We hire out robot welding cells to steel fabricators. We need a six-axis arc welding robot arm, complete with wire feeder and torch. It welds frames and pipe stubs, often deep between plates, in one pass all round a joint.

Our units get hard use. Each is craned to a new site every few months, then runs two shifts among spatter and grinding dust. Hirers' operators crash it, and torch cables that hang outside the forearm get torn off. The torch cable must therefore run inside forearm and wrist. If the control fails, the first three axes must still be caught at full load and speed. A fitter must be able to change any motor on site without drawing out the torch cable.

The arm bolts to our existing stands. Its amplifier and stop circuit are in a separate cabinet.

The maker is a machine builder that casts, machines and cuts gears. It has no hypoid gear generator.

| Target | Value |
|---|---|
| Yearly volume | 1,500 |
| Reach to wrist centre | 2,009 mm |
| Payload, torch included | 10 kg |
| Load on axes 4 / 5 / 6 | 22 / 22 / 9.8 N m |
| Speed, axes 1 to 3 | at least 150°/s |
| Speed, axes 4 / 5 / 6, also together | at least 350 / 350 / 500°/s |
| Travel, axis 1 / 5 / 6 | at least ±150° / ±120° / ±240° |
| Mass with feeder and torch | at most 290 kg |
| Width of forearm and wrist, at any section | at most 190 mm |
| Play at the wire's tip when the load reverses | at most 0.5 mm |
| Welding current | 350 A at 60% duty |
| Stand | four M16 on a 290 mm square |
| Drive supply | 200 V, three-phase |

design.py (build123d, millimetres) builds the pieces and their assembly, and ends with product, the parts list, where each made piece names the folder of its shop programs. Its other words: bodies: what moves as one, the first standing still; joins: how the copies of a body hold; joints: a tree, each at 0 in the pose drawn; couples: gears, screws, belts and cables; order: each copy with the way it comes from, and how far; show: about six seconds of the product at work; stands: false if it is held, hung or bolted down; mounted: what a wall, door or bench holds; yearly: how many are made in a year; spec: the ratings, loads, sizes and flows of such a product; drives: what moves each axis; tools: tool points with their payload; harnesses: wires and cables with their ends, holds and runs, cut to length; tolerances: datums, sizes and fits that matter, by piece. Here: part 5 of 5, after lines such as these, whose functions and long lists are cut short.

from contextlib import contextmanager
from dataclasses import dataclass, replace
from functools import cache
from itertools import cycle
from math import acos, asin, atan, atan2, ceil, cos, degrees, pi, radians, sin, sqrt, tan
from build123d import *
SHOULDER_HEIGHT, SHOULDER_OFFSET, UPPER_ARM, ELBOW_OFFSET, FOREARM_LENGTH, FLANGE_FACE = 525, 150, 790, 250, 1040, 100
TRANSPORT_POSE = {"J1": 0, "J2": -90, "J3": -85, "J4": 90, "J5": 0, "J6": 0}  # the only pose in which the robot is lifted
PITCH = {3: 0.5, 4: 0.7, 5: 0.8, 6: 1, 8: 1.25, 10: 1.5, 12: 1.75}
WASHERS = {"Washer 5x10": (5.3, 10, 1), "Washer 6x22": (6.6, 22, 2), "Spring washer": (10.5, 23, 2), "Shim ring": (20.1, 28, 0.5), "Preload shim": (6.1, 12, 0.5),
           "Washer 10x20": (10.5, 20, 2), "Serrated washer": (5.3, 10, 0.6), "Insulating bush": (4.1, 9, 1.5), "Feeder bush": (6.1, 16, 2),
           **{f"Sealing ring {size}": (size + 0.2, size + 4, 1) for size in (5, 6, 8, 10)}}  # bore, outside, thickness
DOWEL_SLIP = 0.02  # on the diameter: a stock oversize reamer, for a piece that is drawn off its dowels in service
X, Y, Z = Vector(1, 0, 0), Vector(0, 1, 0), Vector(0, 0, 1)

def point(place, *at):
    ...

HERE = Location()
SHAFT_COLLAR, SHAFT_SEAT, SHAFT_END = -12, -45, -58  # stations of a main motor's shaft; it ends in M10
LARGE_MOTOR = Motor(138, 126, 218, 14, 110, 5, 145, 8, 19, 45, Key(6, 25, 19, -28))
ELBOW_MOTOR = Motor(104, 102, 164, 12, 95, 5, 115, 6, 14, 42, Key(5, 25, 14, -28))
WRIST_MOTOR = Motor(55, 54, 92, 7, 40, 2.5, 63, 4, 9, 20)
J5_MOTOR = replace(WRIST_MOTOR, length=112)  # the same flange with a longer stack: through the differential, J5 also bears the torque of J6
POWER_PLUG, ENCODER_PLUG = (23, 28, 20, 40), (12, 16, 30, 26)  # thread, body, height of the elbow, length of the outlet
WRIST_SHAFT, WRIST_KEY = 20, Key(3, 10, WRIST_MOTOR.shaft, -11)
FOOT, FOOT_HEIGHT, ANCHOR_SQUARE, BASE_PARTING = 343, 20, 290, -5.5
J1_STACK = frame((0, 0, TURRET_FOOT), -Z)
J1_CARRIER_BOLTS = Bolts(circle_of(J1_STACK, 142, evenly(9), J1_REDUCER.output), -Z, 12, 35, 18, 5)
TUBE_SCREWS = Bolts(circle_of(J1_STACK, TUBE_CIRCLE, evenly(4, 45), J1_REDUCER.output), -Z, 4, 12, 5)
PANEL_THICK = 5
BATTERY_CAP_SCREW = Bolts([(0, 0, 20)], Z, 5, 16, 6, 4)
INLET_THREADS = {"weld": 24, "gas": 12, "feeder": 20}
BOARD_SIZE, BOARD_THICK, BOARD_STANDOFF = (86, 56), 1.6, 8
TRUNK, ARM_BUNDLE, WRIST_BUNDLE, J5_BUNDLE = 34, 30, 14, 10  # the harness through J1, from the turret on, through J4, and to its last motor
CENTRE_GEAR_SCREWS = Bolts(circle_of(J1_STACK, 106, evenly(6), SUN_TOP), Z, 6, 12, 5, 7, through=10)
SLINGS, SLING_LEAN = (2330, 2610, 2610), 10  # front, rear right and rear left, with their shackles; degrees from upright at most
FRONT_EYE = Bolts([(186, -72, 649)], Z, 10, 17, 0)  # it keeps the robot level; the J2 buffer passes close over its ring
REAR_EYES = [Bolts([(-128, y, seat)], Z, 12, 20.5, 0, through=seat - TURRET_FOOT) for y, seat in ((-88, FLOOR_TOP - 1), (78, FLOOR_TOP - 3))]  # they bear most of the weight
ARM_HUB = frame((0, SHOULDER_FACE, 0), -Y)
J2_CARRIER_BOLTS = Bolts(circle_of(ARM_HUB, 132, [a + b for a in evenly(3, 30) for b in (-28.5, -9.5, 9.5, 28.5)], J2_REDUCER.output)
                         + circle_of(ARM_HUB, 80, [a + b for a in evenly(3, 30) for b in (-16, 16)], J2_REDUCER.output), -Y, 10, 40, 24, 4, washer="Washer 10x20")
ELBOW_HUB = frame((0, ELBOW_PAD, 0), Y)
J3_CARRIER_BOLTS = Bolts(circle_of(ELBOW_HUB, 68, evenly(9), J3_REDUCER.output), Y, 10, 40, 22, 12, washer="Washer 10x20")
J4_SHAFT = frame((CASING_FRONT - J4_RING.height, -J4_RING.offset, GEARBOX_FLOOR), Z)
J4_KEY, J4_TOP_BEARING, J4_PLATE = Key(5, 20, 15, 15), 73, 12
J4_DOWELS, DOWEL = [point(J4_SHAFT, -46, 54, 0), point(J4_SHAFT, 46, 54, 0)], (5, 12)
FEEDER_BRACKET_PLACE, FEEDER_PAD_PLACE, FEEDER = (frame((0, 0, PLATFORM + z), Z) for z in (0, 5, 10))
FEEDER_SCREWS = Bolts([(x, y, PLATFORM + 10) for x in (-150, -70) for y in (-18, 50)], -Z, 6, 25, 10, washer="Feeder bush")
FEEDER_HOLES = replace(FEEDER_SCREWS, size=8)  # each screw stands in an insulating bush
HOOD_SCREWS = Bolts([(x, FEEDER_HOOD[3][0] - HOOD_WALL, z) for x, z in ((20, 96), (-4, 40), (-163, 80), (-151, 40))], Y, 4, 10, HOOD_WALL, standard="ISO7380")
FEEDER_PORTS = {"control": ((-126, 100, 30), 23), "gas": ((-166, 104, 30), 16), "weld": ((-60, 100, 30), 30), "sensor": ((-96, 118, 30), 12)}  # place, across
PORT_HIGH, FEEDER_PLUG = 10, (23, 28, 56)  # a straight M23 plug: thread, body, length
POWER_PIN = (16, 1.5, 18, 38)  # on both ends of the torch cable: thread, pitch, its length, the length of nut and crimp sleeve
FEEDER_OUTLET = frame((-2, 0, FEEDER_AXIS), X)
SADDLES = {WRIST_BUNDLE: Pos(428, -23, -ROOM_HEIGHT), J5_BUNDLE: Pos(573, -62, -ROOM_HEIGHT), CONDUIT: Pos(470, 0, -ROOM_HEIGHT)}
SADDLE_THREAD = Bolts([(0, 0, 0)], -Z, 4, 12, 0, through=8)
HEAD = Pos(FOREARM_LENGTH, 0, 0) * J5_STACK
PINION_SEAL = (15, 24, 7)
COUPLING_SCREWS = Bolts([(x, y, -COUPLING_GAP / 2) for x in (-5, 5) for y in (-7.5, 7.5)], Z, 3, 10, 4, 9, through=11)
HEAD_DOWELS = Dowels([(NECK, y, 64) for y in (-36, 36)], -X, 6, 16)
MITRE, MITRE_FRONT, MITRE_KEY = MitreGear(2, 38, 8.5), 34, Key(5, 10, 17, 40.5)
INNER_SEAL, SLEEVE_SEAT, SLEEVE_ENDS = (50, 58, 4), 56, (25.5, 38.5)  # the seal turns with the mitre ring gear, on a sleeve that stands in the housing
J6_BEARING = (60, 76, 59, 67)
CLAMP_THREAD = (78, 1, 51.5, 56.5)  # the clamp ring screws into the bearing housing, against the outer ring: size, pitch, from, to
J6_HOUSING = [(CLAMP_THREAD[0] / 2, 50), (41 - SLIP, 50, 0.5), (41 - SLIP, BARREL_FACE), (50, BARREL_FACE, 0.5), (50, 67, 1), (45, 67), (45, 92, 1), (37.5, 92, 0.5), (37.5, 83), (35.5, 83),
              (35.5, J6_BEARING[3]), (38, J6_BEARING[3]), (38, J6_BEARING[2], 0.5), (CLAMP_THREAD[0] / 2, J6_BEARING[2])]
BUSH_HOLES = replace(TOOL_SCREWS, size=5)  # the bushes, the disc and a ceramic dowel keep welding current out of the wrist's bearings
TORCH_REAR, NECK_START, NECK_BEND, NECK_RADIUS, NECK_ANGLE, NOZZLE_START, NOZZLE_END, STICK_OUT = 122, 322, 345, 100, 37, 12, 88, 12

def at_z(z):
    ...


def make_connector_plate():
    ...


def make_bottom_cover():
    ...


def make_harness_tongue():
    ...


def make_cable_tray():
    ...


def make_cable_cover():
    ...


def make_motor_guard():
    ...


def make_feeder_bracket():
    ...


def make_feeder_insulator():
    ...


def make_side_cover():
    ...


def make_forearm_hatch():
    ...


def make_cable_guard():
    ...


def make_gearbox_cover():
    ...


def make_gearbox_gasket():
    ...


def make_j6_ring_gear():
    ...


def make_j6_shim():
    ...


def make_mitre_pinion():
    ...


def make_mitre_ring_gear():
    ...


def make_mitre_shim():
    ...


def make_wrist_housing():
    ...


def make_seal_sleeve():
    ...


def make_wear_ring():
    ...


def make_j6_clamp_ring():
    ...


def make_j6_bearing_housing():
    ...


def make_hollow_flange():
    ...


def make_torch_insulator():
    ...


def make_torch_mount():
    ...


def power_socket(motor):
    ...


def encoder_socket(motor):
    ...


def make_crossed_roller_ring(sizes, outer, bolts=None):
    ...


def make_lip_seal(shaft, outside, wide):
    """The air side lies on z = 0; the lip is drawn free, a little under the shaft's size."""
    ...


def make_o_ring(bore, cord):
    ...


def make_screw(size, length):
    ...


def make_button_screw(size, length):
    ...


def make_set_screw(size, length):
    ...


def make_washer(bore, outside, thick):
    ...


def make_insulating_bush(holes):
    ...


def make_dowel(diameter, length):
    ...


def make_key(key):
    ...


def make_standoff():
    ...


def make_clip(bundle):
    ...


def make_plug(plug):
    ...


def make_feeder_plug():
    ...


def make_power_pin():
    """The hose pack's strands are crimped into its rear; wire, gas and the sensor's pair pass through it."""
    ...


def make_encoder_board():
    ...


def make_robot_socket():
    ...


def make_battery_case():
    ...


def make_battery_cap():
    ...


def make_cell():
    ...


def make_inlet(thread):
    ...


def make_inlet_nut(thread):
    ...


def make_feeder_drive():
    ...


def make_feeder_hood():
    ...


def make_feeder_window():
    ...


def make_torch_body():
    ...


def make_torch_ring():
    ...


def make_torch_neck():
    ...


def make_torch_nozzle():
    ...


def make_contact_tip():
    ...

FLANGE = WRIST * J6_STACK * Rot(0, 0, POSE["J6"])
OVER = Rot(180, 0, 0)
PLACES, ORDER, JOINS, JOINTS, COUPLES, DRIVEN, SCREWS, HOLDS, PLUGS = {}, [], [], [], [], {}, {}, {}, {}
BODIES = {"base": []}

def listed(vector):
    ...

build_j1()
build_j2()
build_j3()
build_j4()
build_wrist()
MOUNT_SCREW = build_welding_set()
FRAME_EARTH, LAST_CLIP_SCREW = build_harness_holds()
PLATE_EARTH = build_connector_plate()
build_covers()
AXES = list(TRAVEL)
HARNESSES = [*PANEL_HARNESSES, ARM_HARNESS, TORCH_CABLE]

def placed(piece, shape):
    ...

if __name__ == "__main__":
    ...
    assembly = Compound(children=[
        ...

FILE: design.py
        *placed("Key 5x10", make_key(MITRE_KEY)),  # Key 5x10
        *placed("Mitre pinion", make_mitre_pinion()),  # Mitre pinion
        *placed("Preload shim", make_washer(*WASHERS["Preload shim"])),  # Preload shim
        *placed("Washer 6x22", make_washer(*WASHERS["Washer 6x22"])),  # Washer 6x22
        *placed("J6 shim", make_j6_shim()),  # J6 shim
        *placed("J6 ring gear", make_j6_ring_gear()),  # J6 ring gear
        *placed("Gearbox gasket", make_gearbox_gasket()),  # Gearbox gasket
        *placed("Gearbox cover", make_gearbox_cover()),  # Gearbox cover
        *placed("Wrist housing", make_wrist_housing()),  # Wrist housing
        *placed("O-ring 83x1", make_o_ring(83, 1)),  # O-ring 83x1
        *placed("Seal sleeve", make_seal_sleeve()),  # Seal sleeve
        *placed("Wear ring", make_wear_ring()),  # Wear ring
        *placed("J6 bearing housing", make_j6_bearing_housing()),  # J6 bearing housing
        *placed("J6 bearing outer ring", make_crossed_roller_ring(J6_BEARING, True)),  # J6 bearing outer ring
        *placed("J6 bearing inner ring", make_crossed_roller_ring(J6_BEARING, False)),  # J6 bearing inner ring
        *placed("Seal 65x75x8", make_lip_seal(65, 75, 8)),  # Seal 65x75x8
        *placed("J6 clamp ring", make_j6_clamp_ring()),  # J6 clamp ring
        *placed("Hollow flange", make_hollow_flange()),  # Hollow flange
        *placed("Mitre shim", make_mitre_shim()),  # Mitre shim
        *placed("Mitre ring gear", make_mitre_ring_gear()),  # Mitre ring gear
        *placed("Seal 50x58x4", make_lip_seal(50, 58, 4)),  # Seal 50x58x4
        *placed("Feeder drive", make_feeder_drive()),  # Feeder drive
        *placed("Feeder hood", make_feeder_hood()),  # Feeder hood
        *placed("Feeder window", make_feeder_window()),  # Feeder window
        *placed("Feeder insulator", make_feeder_insulator()),  # Feeder insulator
        *placed("Feeder bracket", make_feeder_bracket()),  # Feeder bracket
        *placed("Feeder bush", make_insulating_bush(FEEDER_HOLES)),  # Feeder bush
        *placed("Torch insulator", make_torch_insulator()),  # Torch insulator
        *placed("Dowel 4x12", make_dowel(4, 12)),  # Dowel 4x12
        *placed("Torch mount", make_torch_mount()),  # Torch mount
        *placed("Insulating bush", make_insulating_bush(BUSH_HOLES)),  # Insulating bush
        *placed("Torch body", make_torch_body()),  # Torch body
        *placed("Torch ring", make_torch_ring()),  # Torch ring
        *placed("Torch neck", make_torch_neck()),  # Torch neck
        *placed("Torch nozzle", make_torch_nozzle()),  # Torch nozzle
        *placed("Contact tip", make_contact_tip()),  # Contact tip
        *placed("Set screw M6x12", make_set_screw(6, 12)),  # Set screw M6x12
        *placed("Serrated washer", make_washer(*WASHERS["Serrated washer"])),  # Serrated washer
        *placed("Cable tray", make_cable_tray()),  # Cable tray
        *placed("Power plug", make_plug(POWER_PLUG)),  # Power plug
        *placed("Encoder plug", make_plug(ENCODER_PLUG)),  # Encoder plug
        *placed("Feeder plug", make_feeder_plug()),  # Feeder plug
        *placed("Power pin", make_power_pin()),  # Power pin
        *placed("Clip 34", make_clip(TRUNK)),  # Clip 34
        *placed("Clip 30", make_clip(ARM_BUNDLE)),  # Clip 30
        *placed("Connector plate", make_connector_plate()),  # Connector plate
        *placed("Robot socket", make_robot_socket()),  # Robot socket
        *placed("Backup cell", make_cell()),  # Backup cell
        *placed("Battery case", make_battery_case()),  # Battery case
        *placed("Battery cap", make_battery_cap()),  # Battery cap
        *placed("Weld inlet", make_inlet(INLET_THREADS["weld"])),  # Weld inlet
        *placed("Weld inlet nut", make_inlet_nut(INLET_THREADS["weld"])),  # Weld inlet nut
        *placed("Gas inlet", make_inlet(INLET_THREADS["gas"])),  # Gas inlet
        *placed("Gas inlet nut", make_inlet_nut(INLET_THREADS["gas"])),  # Gas inlet nut
        *placed("Feeder inlet", make_inlet(INLET_THREADS["feeder"])),  # Feeder inlet
        *placed("Feeder inlet nut", make_inlet_nut(INLET_THREADS["feeder"])),  # Feeder inlet nut
        *placed("Harness tongue", make_harness_tongue()),  # Harness tongue
        *placed("Standoff", make_standoff()),  # Standoff
        *placed("Encoder board", make_encoder_board()),  # Encoder board
        *placed("Cable cover", make_cable_cover()),  # Cable cover
        *placed("Motor guard", make_motor_guard()),  # Motor guard
        *placed("Side cover", make_side_cover()),  # Side cover
        *placed("Forearm hatch", make_forearm_hatch()),  # Forearm hatch
        *placed("Cable guard", make_cable_guard()),  # Cable guard
        *placed("Bottom cover", make_bottom_cover()),  # Bottom cover
        *placed("Screw M6x12", make_screw(6, 12)),  # Screw M6x12
        *placed("Screw M4x12", make_screw(4, 12)),  # Screw M4x12
        *placed("Screw M10x45", make_screw(10, 45)),  # Screw M10x45
        *placed("Screw M10x30", make_screw(10, 30)),  # Screw M10x30
        *placed("Screw M12x35", make_screw(12, 35)),  # Screw M12x35
        *placed("Screw M4x16", make_screw(4, 16)),  # Screw M4x16
        *placed("Screw M8x25", make_screw(8, 25)),  # Screw M8x25
        *placed("Screw M8x10", make_screw(8, 10)),  # Screw M8x10
        *placed("Screw M10x40", make_screw(10, 40)),  # Screw M10x40
        *placed("Screw M6x25", make_screw(6, 25)),  # Screw M6x25
        *placed("Screw M10x12", make_screw(10, 12)),  # Screw M10x12
        *placed("Screw M6x8", make_screw(6, 8)),  # Screw M6x8
        *placed("Screw M5x45", make_screw(5, 45)),  # Screw M5x45
        *placed("Screw M5x50", make_screw(5, 50)),  # Screw M5x50
        *placed("Screw M5x16", make_screw(5, 16)),  # Screw M5x16
        *placed("Button screw M4x12", make_button_screw(4, 12)),  # Button screw M4x12
        *placed("Screw M6x35", make_screw(6, 35)),  # Screw M6x35
        *placed("Screw M5x80", make_screw(5, 80)),  # Screw M5x80
        *placed("Screw M5x10", make_screw(5, 10)),  # Screw M5x10
        *placed("Screw M3x12", make_screw(3, 12)),  # Screw M3x12
        *placed("Button screw M5x6", make_button_screw(5, 6)),  # Button screw M5x6
        *placed("Screw M5x65", make_screw(5, 65)),  # Screw M5x65
        *placed("Screw M4x18", make_screw(4, 18)),  # Screw M4x18
        *placed("Screw M4x30", make_screw(4, 30)),  # Screw M4x30
        *placed("Button screw M6x12", make_button_screw(6, 12)),  # Button screw M6x12
        *placed("Button screw M5x10", make_button_screw(5, 10)),  # Button screw M5x10
        *placed("Screw M3x10", make_screw(3, 10)),  # Screw M3x10
        *placed("Button screw M4x10", make_button_screw(4, 10)),  # Button screw M4x10
        *placed("Screw M8x20", make_screw(8, 20)),  # Screw M8x20
        *placed("Screw M5x12", make_screw(5, 12)),  # Screw M5x12
        *placed("Screw M5x8", make_screw(5, 8)),  # Screw M5x8
        *placed("Screw M4x8", make_screw(4, 8)),  # Screw M4x8
        *placed("Screw M5x6", make_screw(5, 6)),  # Screw M5x6
        *placed("Screw M3x6", make_screw(3, 6)),  # Screw M3x6
        *placed("Button screw M4x8", make_button_screw(4, 8)),  # Button screw M4x8
    ])

YELLOW, DARK_GREY, BLACK, RED = "#f5dc14 paint", "#2b2f2c paint", "black paint", "#d3222a plastic"
IRON, CAST_ALLOY, BAR_ALLOY, GEAR_STEEL, SHAFT_STEEL = "ductile iron", "aluminium A356", "aluminium 6061-T6", "case-hardening steel 16MnCr5", "alloy steel 42CrMo4"
SHEET_STEEL, PLATE_STEEL, PIN_STEEL = "steel DC01", "mild steel S235", "structural steel S355"

def threads(*groups):
    return [{"male": False, "d": bolts.size, "pitch": PITCH[bolts.size], "from": listed(Vector(at)), "to": listed(Vector(at) - bolts.way * bolts.thread)} for bolts in groups for at in bolts.points]


def thread(male, size, pitch, start, end):
    return {"male": male, "d": size, "pitch": pitch, "from": [0, 0, start], "to": [0, 0, end]}


def socket_thread(place, plug):
    return [{"male": True, "d": plug[0], "pitch": 1, "from": listed(point(place, 0, 0, -9)), "to": listed(place.position)}]


def pin_thread(place):
    size, pitch, deep, _ = POWER_PIN
    return [{"male": False, "d": size, "pitch": pitch, "from": listed(place.position), "to": listed(point(place, 0, 0, -deep - 1))}]


def made(material, finish, *pieces, **more):
    return {piece: {"folder": piece.lower().replace(" ", "_"), "material": material, "finish": finish, **more} for piece in pieces}


def bought(name, material, finish, grams, tapped_holes=None):
    return {"bought": name, "material": material, "finish": finish, "grams": grams, **({"threads": tapped_holes} if tapped_holes else {})}


def motor_pieces(kind, motor, rating, grams):
    name = f"AC servo motor 200 V {rating}, with oil-sealed shaft, 90 V spring brake and absolute encoder"  # every shaft ends in a grease room
    parts = [("frame", "aluminium", BLACK, motor.key and threads(motor.cap_screws) + socket_thread(power_socket(motor), POWER_PLUG)), ("winding", "copper", "copper", None), ("brake", "steel", "zinc steel", None),
             ("rotor", "steel", "bright steel", motor.key and [thread(True, 10, PITCH[10], SHAFT_END, SHAFT_SEAT + 0.5)]), ("encoder", "plastic", "black plastic" if motor.key else RED, motor.key and socket_thread(encoder_socket(motor), ENCODER_PLUG))]
    return {f"{kind} motor {part}": bought(name, material, finish, mass, holes) for (part, material, finish, holes), mass in zip(parts, grams)}


def reducer_pieces(axis, name, grams, carrier_holes, first="input gear", first_holes=None):
    parts = [("case", "alloy steel", "blackened steel", None), ("carrier", "alloy steel", "grey steel", carrier_holes), ("main bearing", "bearing steel", "bright steel", None),
             ("seal", "rubber", "black rubber", None), (first, "alloy steel", "bright steel", first_holes)]
    return {f"{axis} reducer {part}": bought(name, material, finish, mass, holes) for (part, material, finish, holes), mass in zip(parts, grams)}


def ring_pieces(kind, name, grams=None):
    return {f"{kind} {ring} ring": bought(name, "bearing steel", "ground steel", grams[k]) if grams else {"bought": name} for k, ring in enumerate(("outer", "inner"))}


def dowel_holes(points, inward, across, place=HERE):
    return {"general": "ISO 2768-mK", "features": [{"at": listed(point(place, Vector(at) + inward * 3)), "d": across, "size": "H7", "position": 0.02} for at in points]}


def drive(axis, rated, peak, speed, **more):
    return {"joint": axis, "by": DRIVEN[axis]["by"], "rated": rated, "peak": peak, "speed": speed, "brake": True, **more}


def reach(angles, seconds, **how):
    return {"move": dict(zip(AXES, angles)), "seconds": seconds, **how}


# The wire's tip goes once round the foot of a leaning pipe stub, 120 across
PIPE_SEAM = [(17, 23, 12.8, 24.4, -1.7, -200), (12.6, 22.2, 9.8, 24.2, -1.2, -160), (9.8, 16.5, 2.7, 24, -0.9, -118), (10.4, 8.3, -4.5, 23.9, -1.6, -72), (14.8, 2.7, -7.4, 24.1, -2.5, -22),
             (20.1, 4.1, -4.1, 24.4, -2.4, 29), (22.4, 11, 3.1, 24.6, -1.9, 76), (20.9, 18.6, 10, 24.6, -1.8, 119), (17, 23, 12.8, 24.4, -1.7, 160)]
WIRE_CUTTER = (-25, 12, 10, -30, 40, 0)  # where the wire's end is trimmed after the weld
FEEDER_UNIT, TORCH_UNIT = "robot wire feeder, four rolls, 40 V gearmotor, with gas valve", "through-arm MIG torch 350 A, air cooled, with collision sensor"
BATTERY_UNIT, COUPLING_UNIT = "panel battery case for four C cells, 6 V, with contact cap", "two-piece rigid clamp coupling 24 x 20 for hexagon 8, 25 N m"
PIECES = {
    **made(IRON, DARK_GREY, "Base"), **made(IRON, YELLOW, "Turret"),
    **made(CAST_ALLOY, YELLOW, "Upper arm", "Elbow casing", "Forearm root", "Forearm", "Side cover", "Wrist gearbox", "Wrist housing"),
    **made(BAR_ALLOY, YELLOW, "J4 motor plate", "J4 front cover", "J4 rear cover", "Gearbox cover"),
    **made(BAR_ALLOY, "black anodised", "Torch mount"), **made(BAR_ALLOY, "aluminium", "Wrist gear case", "Wrist gear lid"),
    **made(GEAR_STEEL, "ground steel", "Centre gear", "J1 pinion", "J4 pinion", "J4 motor pinion", "Wrist motor pinion", "Wrist wheel", "Wrist pinion",
           "J4 ring gear", "J5 ring gear", "J6 ring gear", "Mitre pinion", "Mitre ring gear"),
    **made(SHAFT_STEEL, "bright steel", "Cross shaft", "J4 wheel", "J6 drive shaft", "Seal sleeve"),
    **made(SHAFT_STEEL, "bright steel", "J6 clamp ring", threads=[thread(True, *CLAMP_THREAD)]),
    **made(SHAFT_STEEL, "blackened steel", "J6 bearing housing", threads=[thread(False, *CLAMP_THREAD[:2], J6_HOUSING[0][1], CLAMP_THREAD[3])]),
    **made(SHAFT_STEEL, "blackened steel", "Cable tube", "J4 spindle", "Hollow flange"), **made(SHAFT_STEEL, YELLOW, "J5 hub"),
    **made(SHEET_STEEL, YELLOW, "Cable cover", "Motor guard", "Forearm hatch", "Cable guard"), **made(SHEET_STEEL, BLACK, "Bottom cover"),
    **made(SHEET_STEEL, "ground steel", "J4 shim", "J5 shim", "J6 shim", "Mitre shim"),
    **made(PLATE_STEEL, YELLOW, "Cable tray"), **made(PLATE_STEEL, "zinc steel", "Harness tongue"), **made(PLATE_STEEL, BLACK, "Connector plate", "Feeder bracket"),
    **made(SHAFT_STEEL, "blackened steel", "J1 stop pin"), **made(PLATE_STEEL, YELLOW, "J2 stop pin"), **made(PIN_STEEL, "blackened steel", "J3 stop pin"), **made("PA6", "black plastic", "J1 liner", "J4 liner"),
    **made("phenolic laminate", "black plastic", "Torch insulator"), **made("acetal (POM)", "black plastic", "Feeder insulator", "Guide ring"), **made("PTFE", "white plastic", "Wear ring"),
    **made("PBT-GF30", RED, "Large encoder cap", "Elbow encoder cap"), **made("rubber NBR", "black rubber", "Gearbox gasket", "J4 gasket"), **made("FR4", "green", "Encoder board"),
    **motor_pieces("Large", LARGE_MOTOR, "2.5 kW, 8 N m, 24 N m peak, 5000 rpm", (3600, 3900, 1700, 1900, 250)),
    **motor_pieces("Elbow", ELBOW_MOTOR, "1 kW, 4 N m, 12 N m peak, 5000 rpm", (1800, 2100, 950, 1000, 100)),
    **motor_pieces("Wrist", WRIST_MOTOR, "300 W, 0.8 N m, 2.4 N m peak, 5000 rpm", (280, 400, 150, 220, 60)),
    **motor_pieces("J5", J5_MOTOR, "400 W, 1.2 N m, 3.6 N m peak, 5000 rpm", (330, 560, 170, 290, 60)),
    **reducer_pieces("J1", "hollow cycloidal reducer 100 C, 36.75 to 1, 980 N m, 2450 N m peak", (9000, 9100, 250, 30, 900), threads(J1_CARRIER_BOLTS.within(J1_STACK), TUBE_SCREWS.within(J1_STACK)),
                     "sun", threads(CENTRE_GEAR_SCREWS.within(J1_STACK))),
    **reducer_pieces("J2", "cycloidal reducer 110 E, 161 to 1, 1078 N m, 2695 N m peak", (5700, 10500, 220, 25, 300), threads(J2_CARRIER_BOLTS.within(ARM_HUB))),
    **reducer_pieces("J3", "cycloidal reducer 42 N, 141 to 1, 412 N m, 1029 N m peak", (2200, 3600, 145, 15, 230), threads(J3_CARRIER_BOLTS.within(ELBOW_HUB))),
    **ring_pieces("Taper bearing", "taper roller bearing 32904, 20 x 37 x 12, static 17.5 kN", (20, 36)),
    **ring_pieces("J4 bearing", "crossed roller ring 80 x 165 x 22 with through holes, static 50.9 kN", (1500, 1100)),
    **ring_pieces("J5 bearing", "crossed roller ring 35 x 95 x 15 with through holes, static 22.3 kN", (370, 250)),
    **ring_pieces("J6 bearing", "slim crossed roller ring 60 x 76 x 8, static 8.3 kN", (48, 46)),
    **ring_pieces("Bearing 6816", "thin section bearing 80 x 100 x 10, radial, 15 kN", (80, 70)),
    **{name: entry for kind in ("626", "6802", "6902", "6003") for name, entry in ring_pieces(f"Bearing {kind}", f"BEARING {kind}").items()},  # all are the sealed kind, 2RS
    **{f"Needle bearing {part}": bought("drawn cup needle bearing HK1612, 16 x 22 x 12", "bearing steel", "bright steel", grams) for part, grams in (("cup", 6.4), ("needles", 5.4))},
    **{f"Seal {shaft}x{outside}x{wide}": bought(f"rotary shaft seal {shaft} x {outside} x {wide}, type A, nbr", "rubber", "black rubber", grams)
       for shaft, outside, wide, grams in ((60, 80, 8, 25), (110, 130, 12, 65), (70, 90, 10, 35), (55, 72, 8, 19), (65, 75, 8, 12), (*INNER_SEAL, 4), (*PINION_SEAL, 4))},
    **{piece: {"bought": piece.replace("O-ring", "ORING")} for piece in PLACES if piece.startswith("O-ring")},
    **{f"Key {key.wide}x{key.length}": bought(f"parallel key DIN6885 A {key.wide} x {key.wide} x {key.length}, steel C45", "steel C45", "bright steel", round(key.wide ** 2 * key.length * 0.0073, 1))
       for key in (LARGE_MOTOR.key, ELBOW_MOTOR.key, J4_KEY, WRIST_KEY, MITRE_KEY)},
    **SCREWS,
    "Set screw M6x12": {"bought": "ISO4026 M6x12"}, **{f"Dowel {size}": {"bought": f"ISO2338 {size}"} for size in ("4x10", "5x12", "6x16")},
    "Coupling body": bought(COUPLING_UNIT, "steel C45", "blackened steel", 27, threads(COUPLING_SCREWS)), "Coupling cap": bought(COUPLING_UNIT, "steel C45", "blackened steel", 22),
    "Dowel 4x12": bought("zirconia dowel pin 4 x 12", "ceramic", "white plastic", 0.9), "Insulating bush": bought("insulating shoulder bush for M4, 5.3 x 8, collar 9", "PPS-GF40", "black plastic", 0.2),
    "Shaft nut": {"bought": "ISO4032 M10"}, "Spring washer": bought("conical spring washer DIN6796 10, pressed flat", "spring steel", "blackened steel", 5),
    "Washer 10x20": bought("hardened flat washer 10.5 x 20 x 2, 300 HV", "steel", "blackened steel", 3.6), "Serrated washer": bought("serrated washer DIN6798 A 5.3, pressed flat", "spring steel", "zinc steel", 0.3),
    "Feeder bush": bought("insulating shoulder bush for M6, 8.8 x 8, collar 16", "PPS-GF40", "black plastic", 1),
    "Washer 5x10": {"bought": "ISO7089 M5"}, "Washer 6x22": bought("large washer ISO7094 M6, 6.6 x 22 x 2", "steel", "zinc steel", 5.4),
    "Shim ring": bought("shim ring 20 x 28 x 0.5, steel, DIN 988", "steel", "bright steel", 1.2), "Preload shim": bought("shim ring 6 x 12 x 0.5, steel, DIN 988", "steel", "bright steel", 0.3),
    **{piece: bought(f"flat sealing ring DIN 7603 {bore:.0f} x {outside} x {thick}, copper", "copper", "copper", outside / 20) for piece, (bore, outside, thick) in WASHERS.items() if piece.startswith("Sealing")},
    "Eye bolt": bought("eye bolt DIN580 M10, 230 kg, steel C15E, zinc-plated", "forged steel C15E", "zinc steel", 100, [thread(True, 10, PITCH[10], -FRONT_EYE.length, 0)]),
    "Rear eye bolt": bought("eye bolt DIN580 M12, 340 kg, steel C15E, zinc-plated", "forged steel C15E", "zinc steel", 163, [thread(True, 12, PITCH[12], -REAR_EYES[0].length, 0)]),
    "Buffer": bought("rubber buffer cap 48 x 30 for a pin of 30, with hole for M6", "rubber", "black rubber", 42),
    "Standoff": bought("hexagon standoff M3 x 8, male and female, brass", "brass", "brass", 1.5, [thread(True, 3, PITCH[3], -PANEL_THICK, 0), thread(False, 3, PITCH[3], BOARD_STANDOFF, 2)]),
    **{f"Clip {bundle}": bought(f"cushioned P-clip for a bundle of {bundle}, band 15 wide, M5", "steel", "zinc steel", 0.7 * bundle) for bundle in (TRUNK, ARM_BUNDLE, WRIST_BUNDLE)},
    **{f"Saddle {bundle}": bought(f"cable saddle for a bundle of {bundle}, with M4 insert", "PA6", "black plastic", 5, threads(SADDLE_THREAD)) for bundle in SADDLES},
    **{f"{kind} plug": bought(name, "zinc", BLACK, grams, [thread(False, plug[0], 1, -8, 0)])
       for kind, plug, name, grams in (("Power", POWER_PLUG, "angled motor plug M23, 6 poles, 630 V 28 A", 120), ("Encoder", ENCODER_PLUG, "angled screened plug M12, 8 poles", 35))},
    "Robot socket": bought("heavy-duty bulkhead socket 24 B, earthed frame with two double modules of 20 contacts 16 A 500 V, a module of 12 and a screened one of 20", "aluminium", "grey paint", 290),
    "Battery case": bought(BATTERY_UNIT, "ABS", "black plastic", 95, threads(BATTERY_CAP_SCREW)), "Battery cap": bought(BATTERY_UNIT, "ABS", "black plastic", 20),
    "Backup cell": bought("alkaline cell LR14, size C, 1.5 V", "steel", "nickel", 68),
    **{f"{kind.title()} inlet": bought(name, "brass", "nickel", grams, [thread(True, INLET_THREADS[kind], 1.5, -14, 0)])
       for kind, name, grams in (("weld", "insulated welding panel socket for five strands of 16 mm2, 400 A, M24", 95), ("gas", "bulkhead gas fitting for 6 mm hose, M12", 28), ("feeder", "round panel socket, 8 poles, 250 V 7 A, M20", 55))},
    **{f"{kind.title()} inlet nut": bought(f"flat lock nut M{size} x 1.5", "brass", "nickel", size / 3, [thread(False, size, 1.5, -PANEL_THICK, -PANEL_THICK - 4)]) for kind, size in INLET_THREADS.items()},
    "Feeder drive": bought(FEEDER_UNIT, "plastic", "black plastic", 5400, threads(FEEDER_SCREWS.within(FEEDER), HOOD_SCREWS) + pin_thread(FEEDER_OUTLET)
                           + socket_thread(Pos(FEEDER_PORTS["control"][0]) * at_z(-PORT_HIGH) * OVER, FEEDER_PLUG)),
    "Feeder plug": bought("straight screened plug M23, 8 poles, 250 V 8 A", "zinc", BLACK, 95, [thread(False, FEEDER_PLUG[0], 1, -8, 0)]),
    "Power pin": bought("power pin M16 x 1.5 for a MIG hose pack, 350 A, with liner bore, gas way and two signal contacts", "brass", "brass", 110, [thread(True, *POWER_PIN[:2], -POWER_PIN[2], 0)]),
    "Feeder hood": bought(FEEDER_UNIT, "plastic", "#9c0f18 paint", 170), "Feeder window": bought(FEEDER_UNIT, "PC", "#26261f plastic", 32),
    "Torch body": bought(TORCH_UNIT, "aluminium", BLACK, 950, pin_thread(at_z(TORCH_REAR) * OVER)), "Torch ring": bought(TORCH_UNIT, "acetal", "white plastic", 55), "Torch neck": bought(TORCH_UNIT, "copper", "chrome", 520),
    "Torch nozzle": bought(TORCH_UNIT, "copper", "nickel", 110), "Contact tip": bought(TORCH_UNIT, "copper", "copper", 30),
}
# Dowel holes that lie far apart are held to close positions; each pair is reamed in one set-up
TOLERANCES = {"Elbow casing": dowel_holes(J4_DOWELS, Z, DOWEL[0]), "J4 motor plate": dowel_holes(J4_DOWELS, -Z, DOWEL[0] + DOWEL_SLIP, J4_SHAFT.inverse()),
              "Wrist gearbox": dowel_holes(HEAD_DOWELS.points, -X, HEAD_DOWELS.across), "Forearm": dowel_holes(HEAD_DOWELS.points, X, HEAD_DOWELS.across, HEAD)}

product = {
    "name": "Six-axis arc welding robot arm",
    "yearly": 1500,
    "pieces": PIECES,
    "bodies": BODIES,
    "joins": JOINS,
    "joints": JOINTS,
    "couples": COUPLES,
    # motor torque x ratio x efficiency (0.8 cycloidal, 0.88 J4 and J5, 0.85 J6), and no more than the reducer's rating; the amplifier holds the wrist's peaks to what its teeth bear
    "drives": [drive("J1", 800, 2400, 195), drive("J2", 1030, 2690, 175), drive("J3", 410, 1020, 180),
               drive("J4", 40, 117, 400), drive("J5", 36, 75, 400), drive("J6", 23, 69, 600, **{"with": "J5"})],
    "tools": [{"on": "Hollow flange-1", "at": listed(point(FLANGE, 0, 0, FLANGE_FACE)), "payload_kg": 10}],
    "tolerances": TOLERANCES,
    "harnesses": HARNESSES,
    "order": ORDER,
    "show": [reach(PIPE_SEAM[0], 1), *[reach(angles, 0.5, steady=True) for angles in PIPE_SEAM[1:]], reach(WIRE_CUTTER, 1.5), reach([0] * len(AXES), 1)],
    "stands": False,
    "mounted": ["Base-1"],
    "spec": {"grams": 259000, "volts": 200, "mates": [["Base-1", f"holes {ANCHOR_SQUARE}"]],
             "lifting": {"pose_from_the_zero_marks": TRANSPORT_POSE, "slings_mm": dict(zip(("Eye bolt-1", "Rear eye bolt-1", "Rear eye bolt-2"), SLINGS)), "degrees_from_upright": SLING_LEAN}},
}
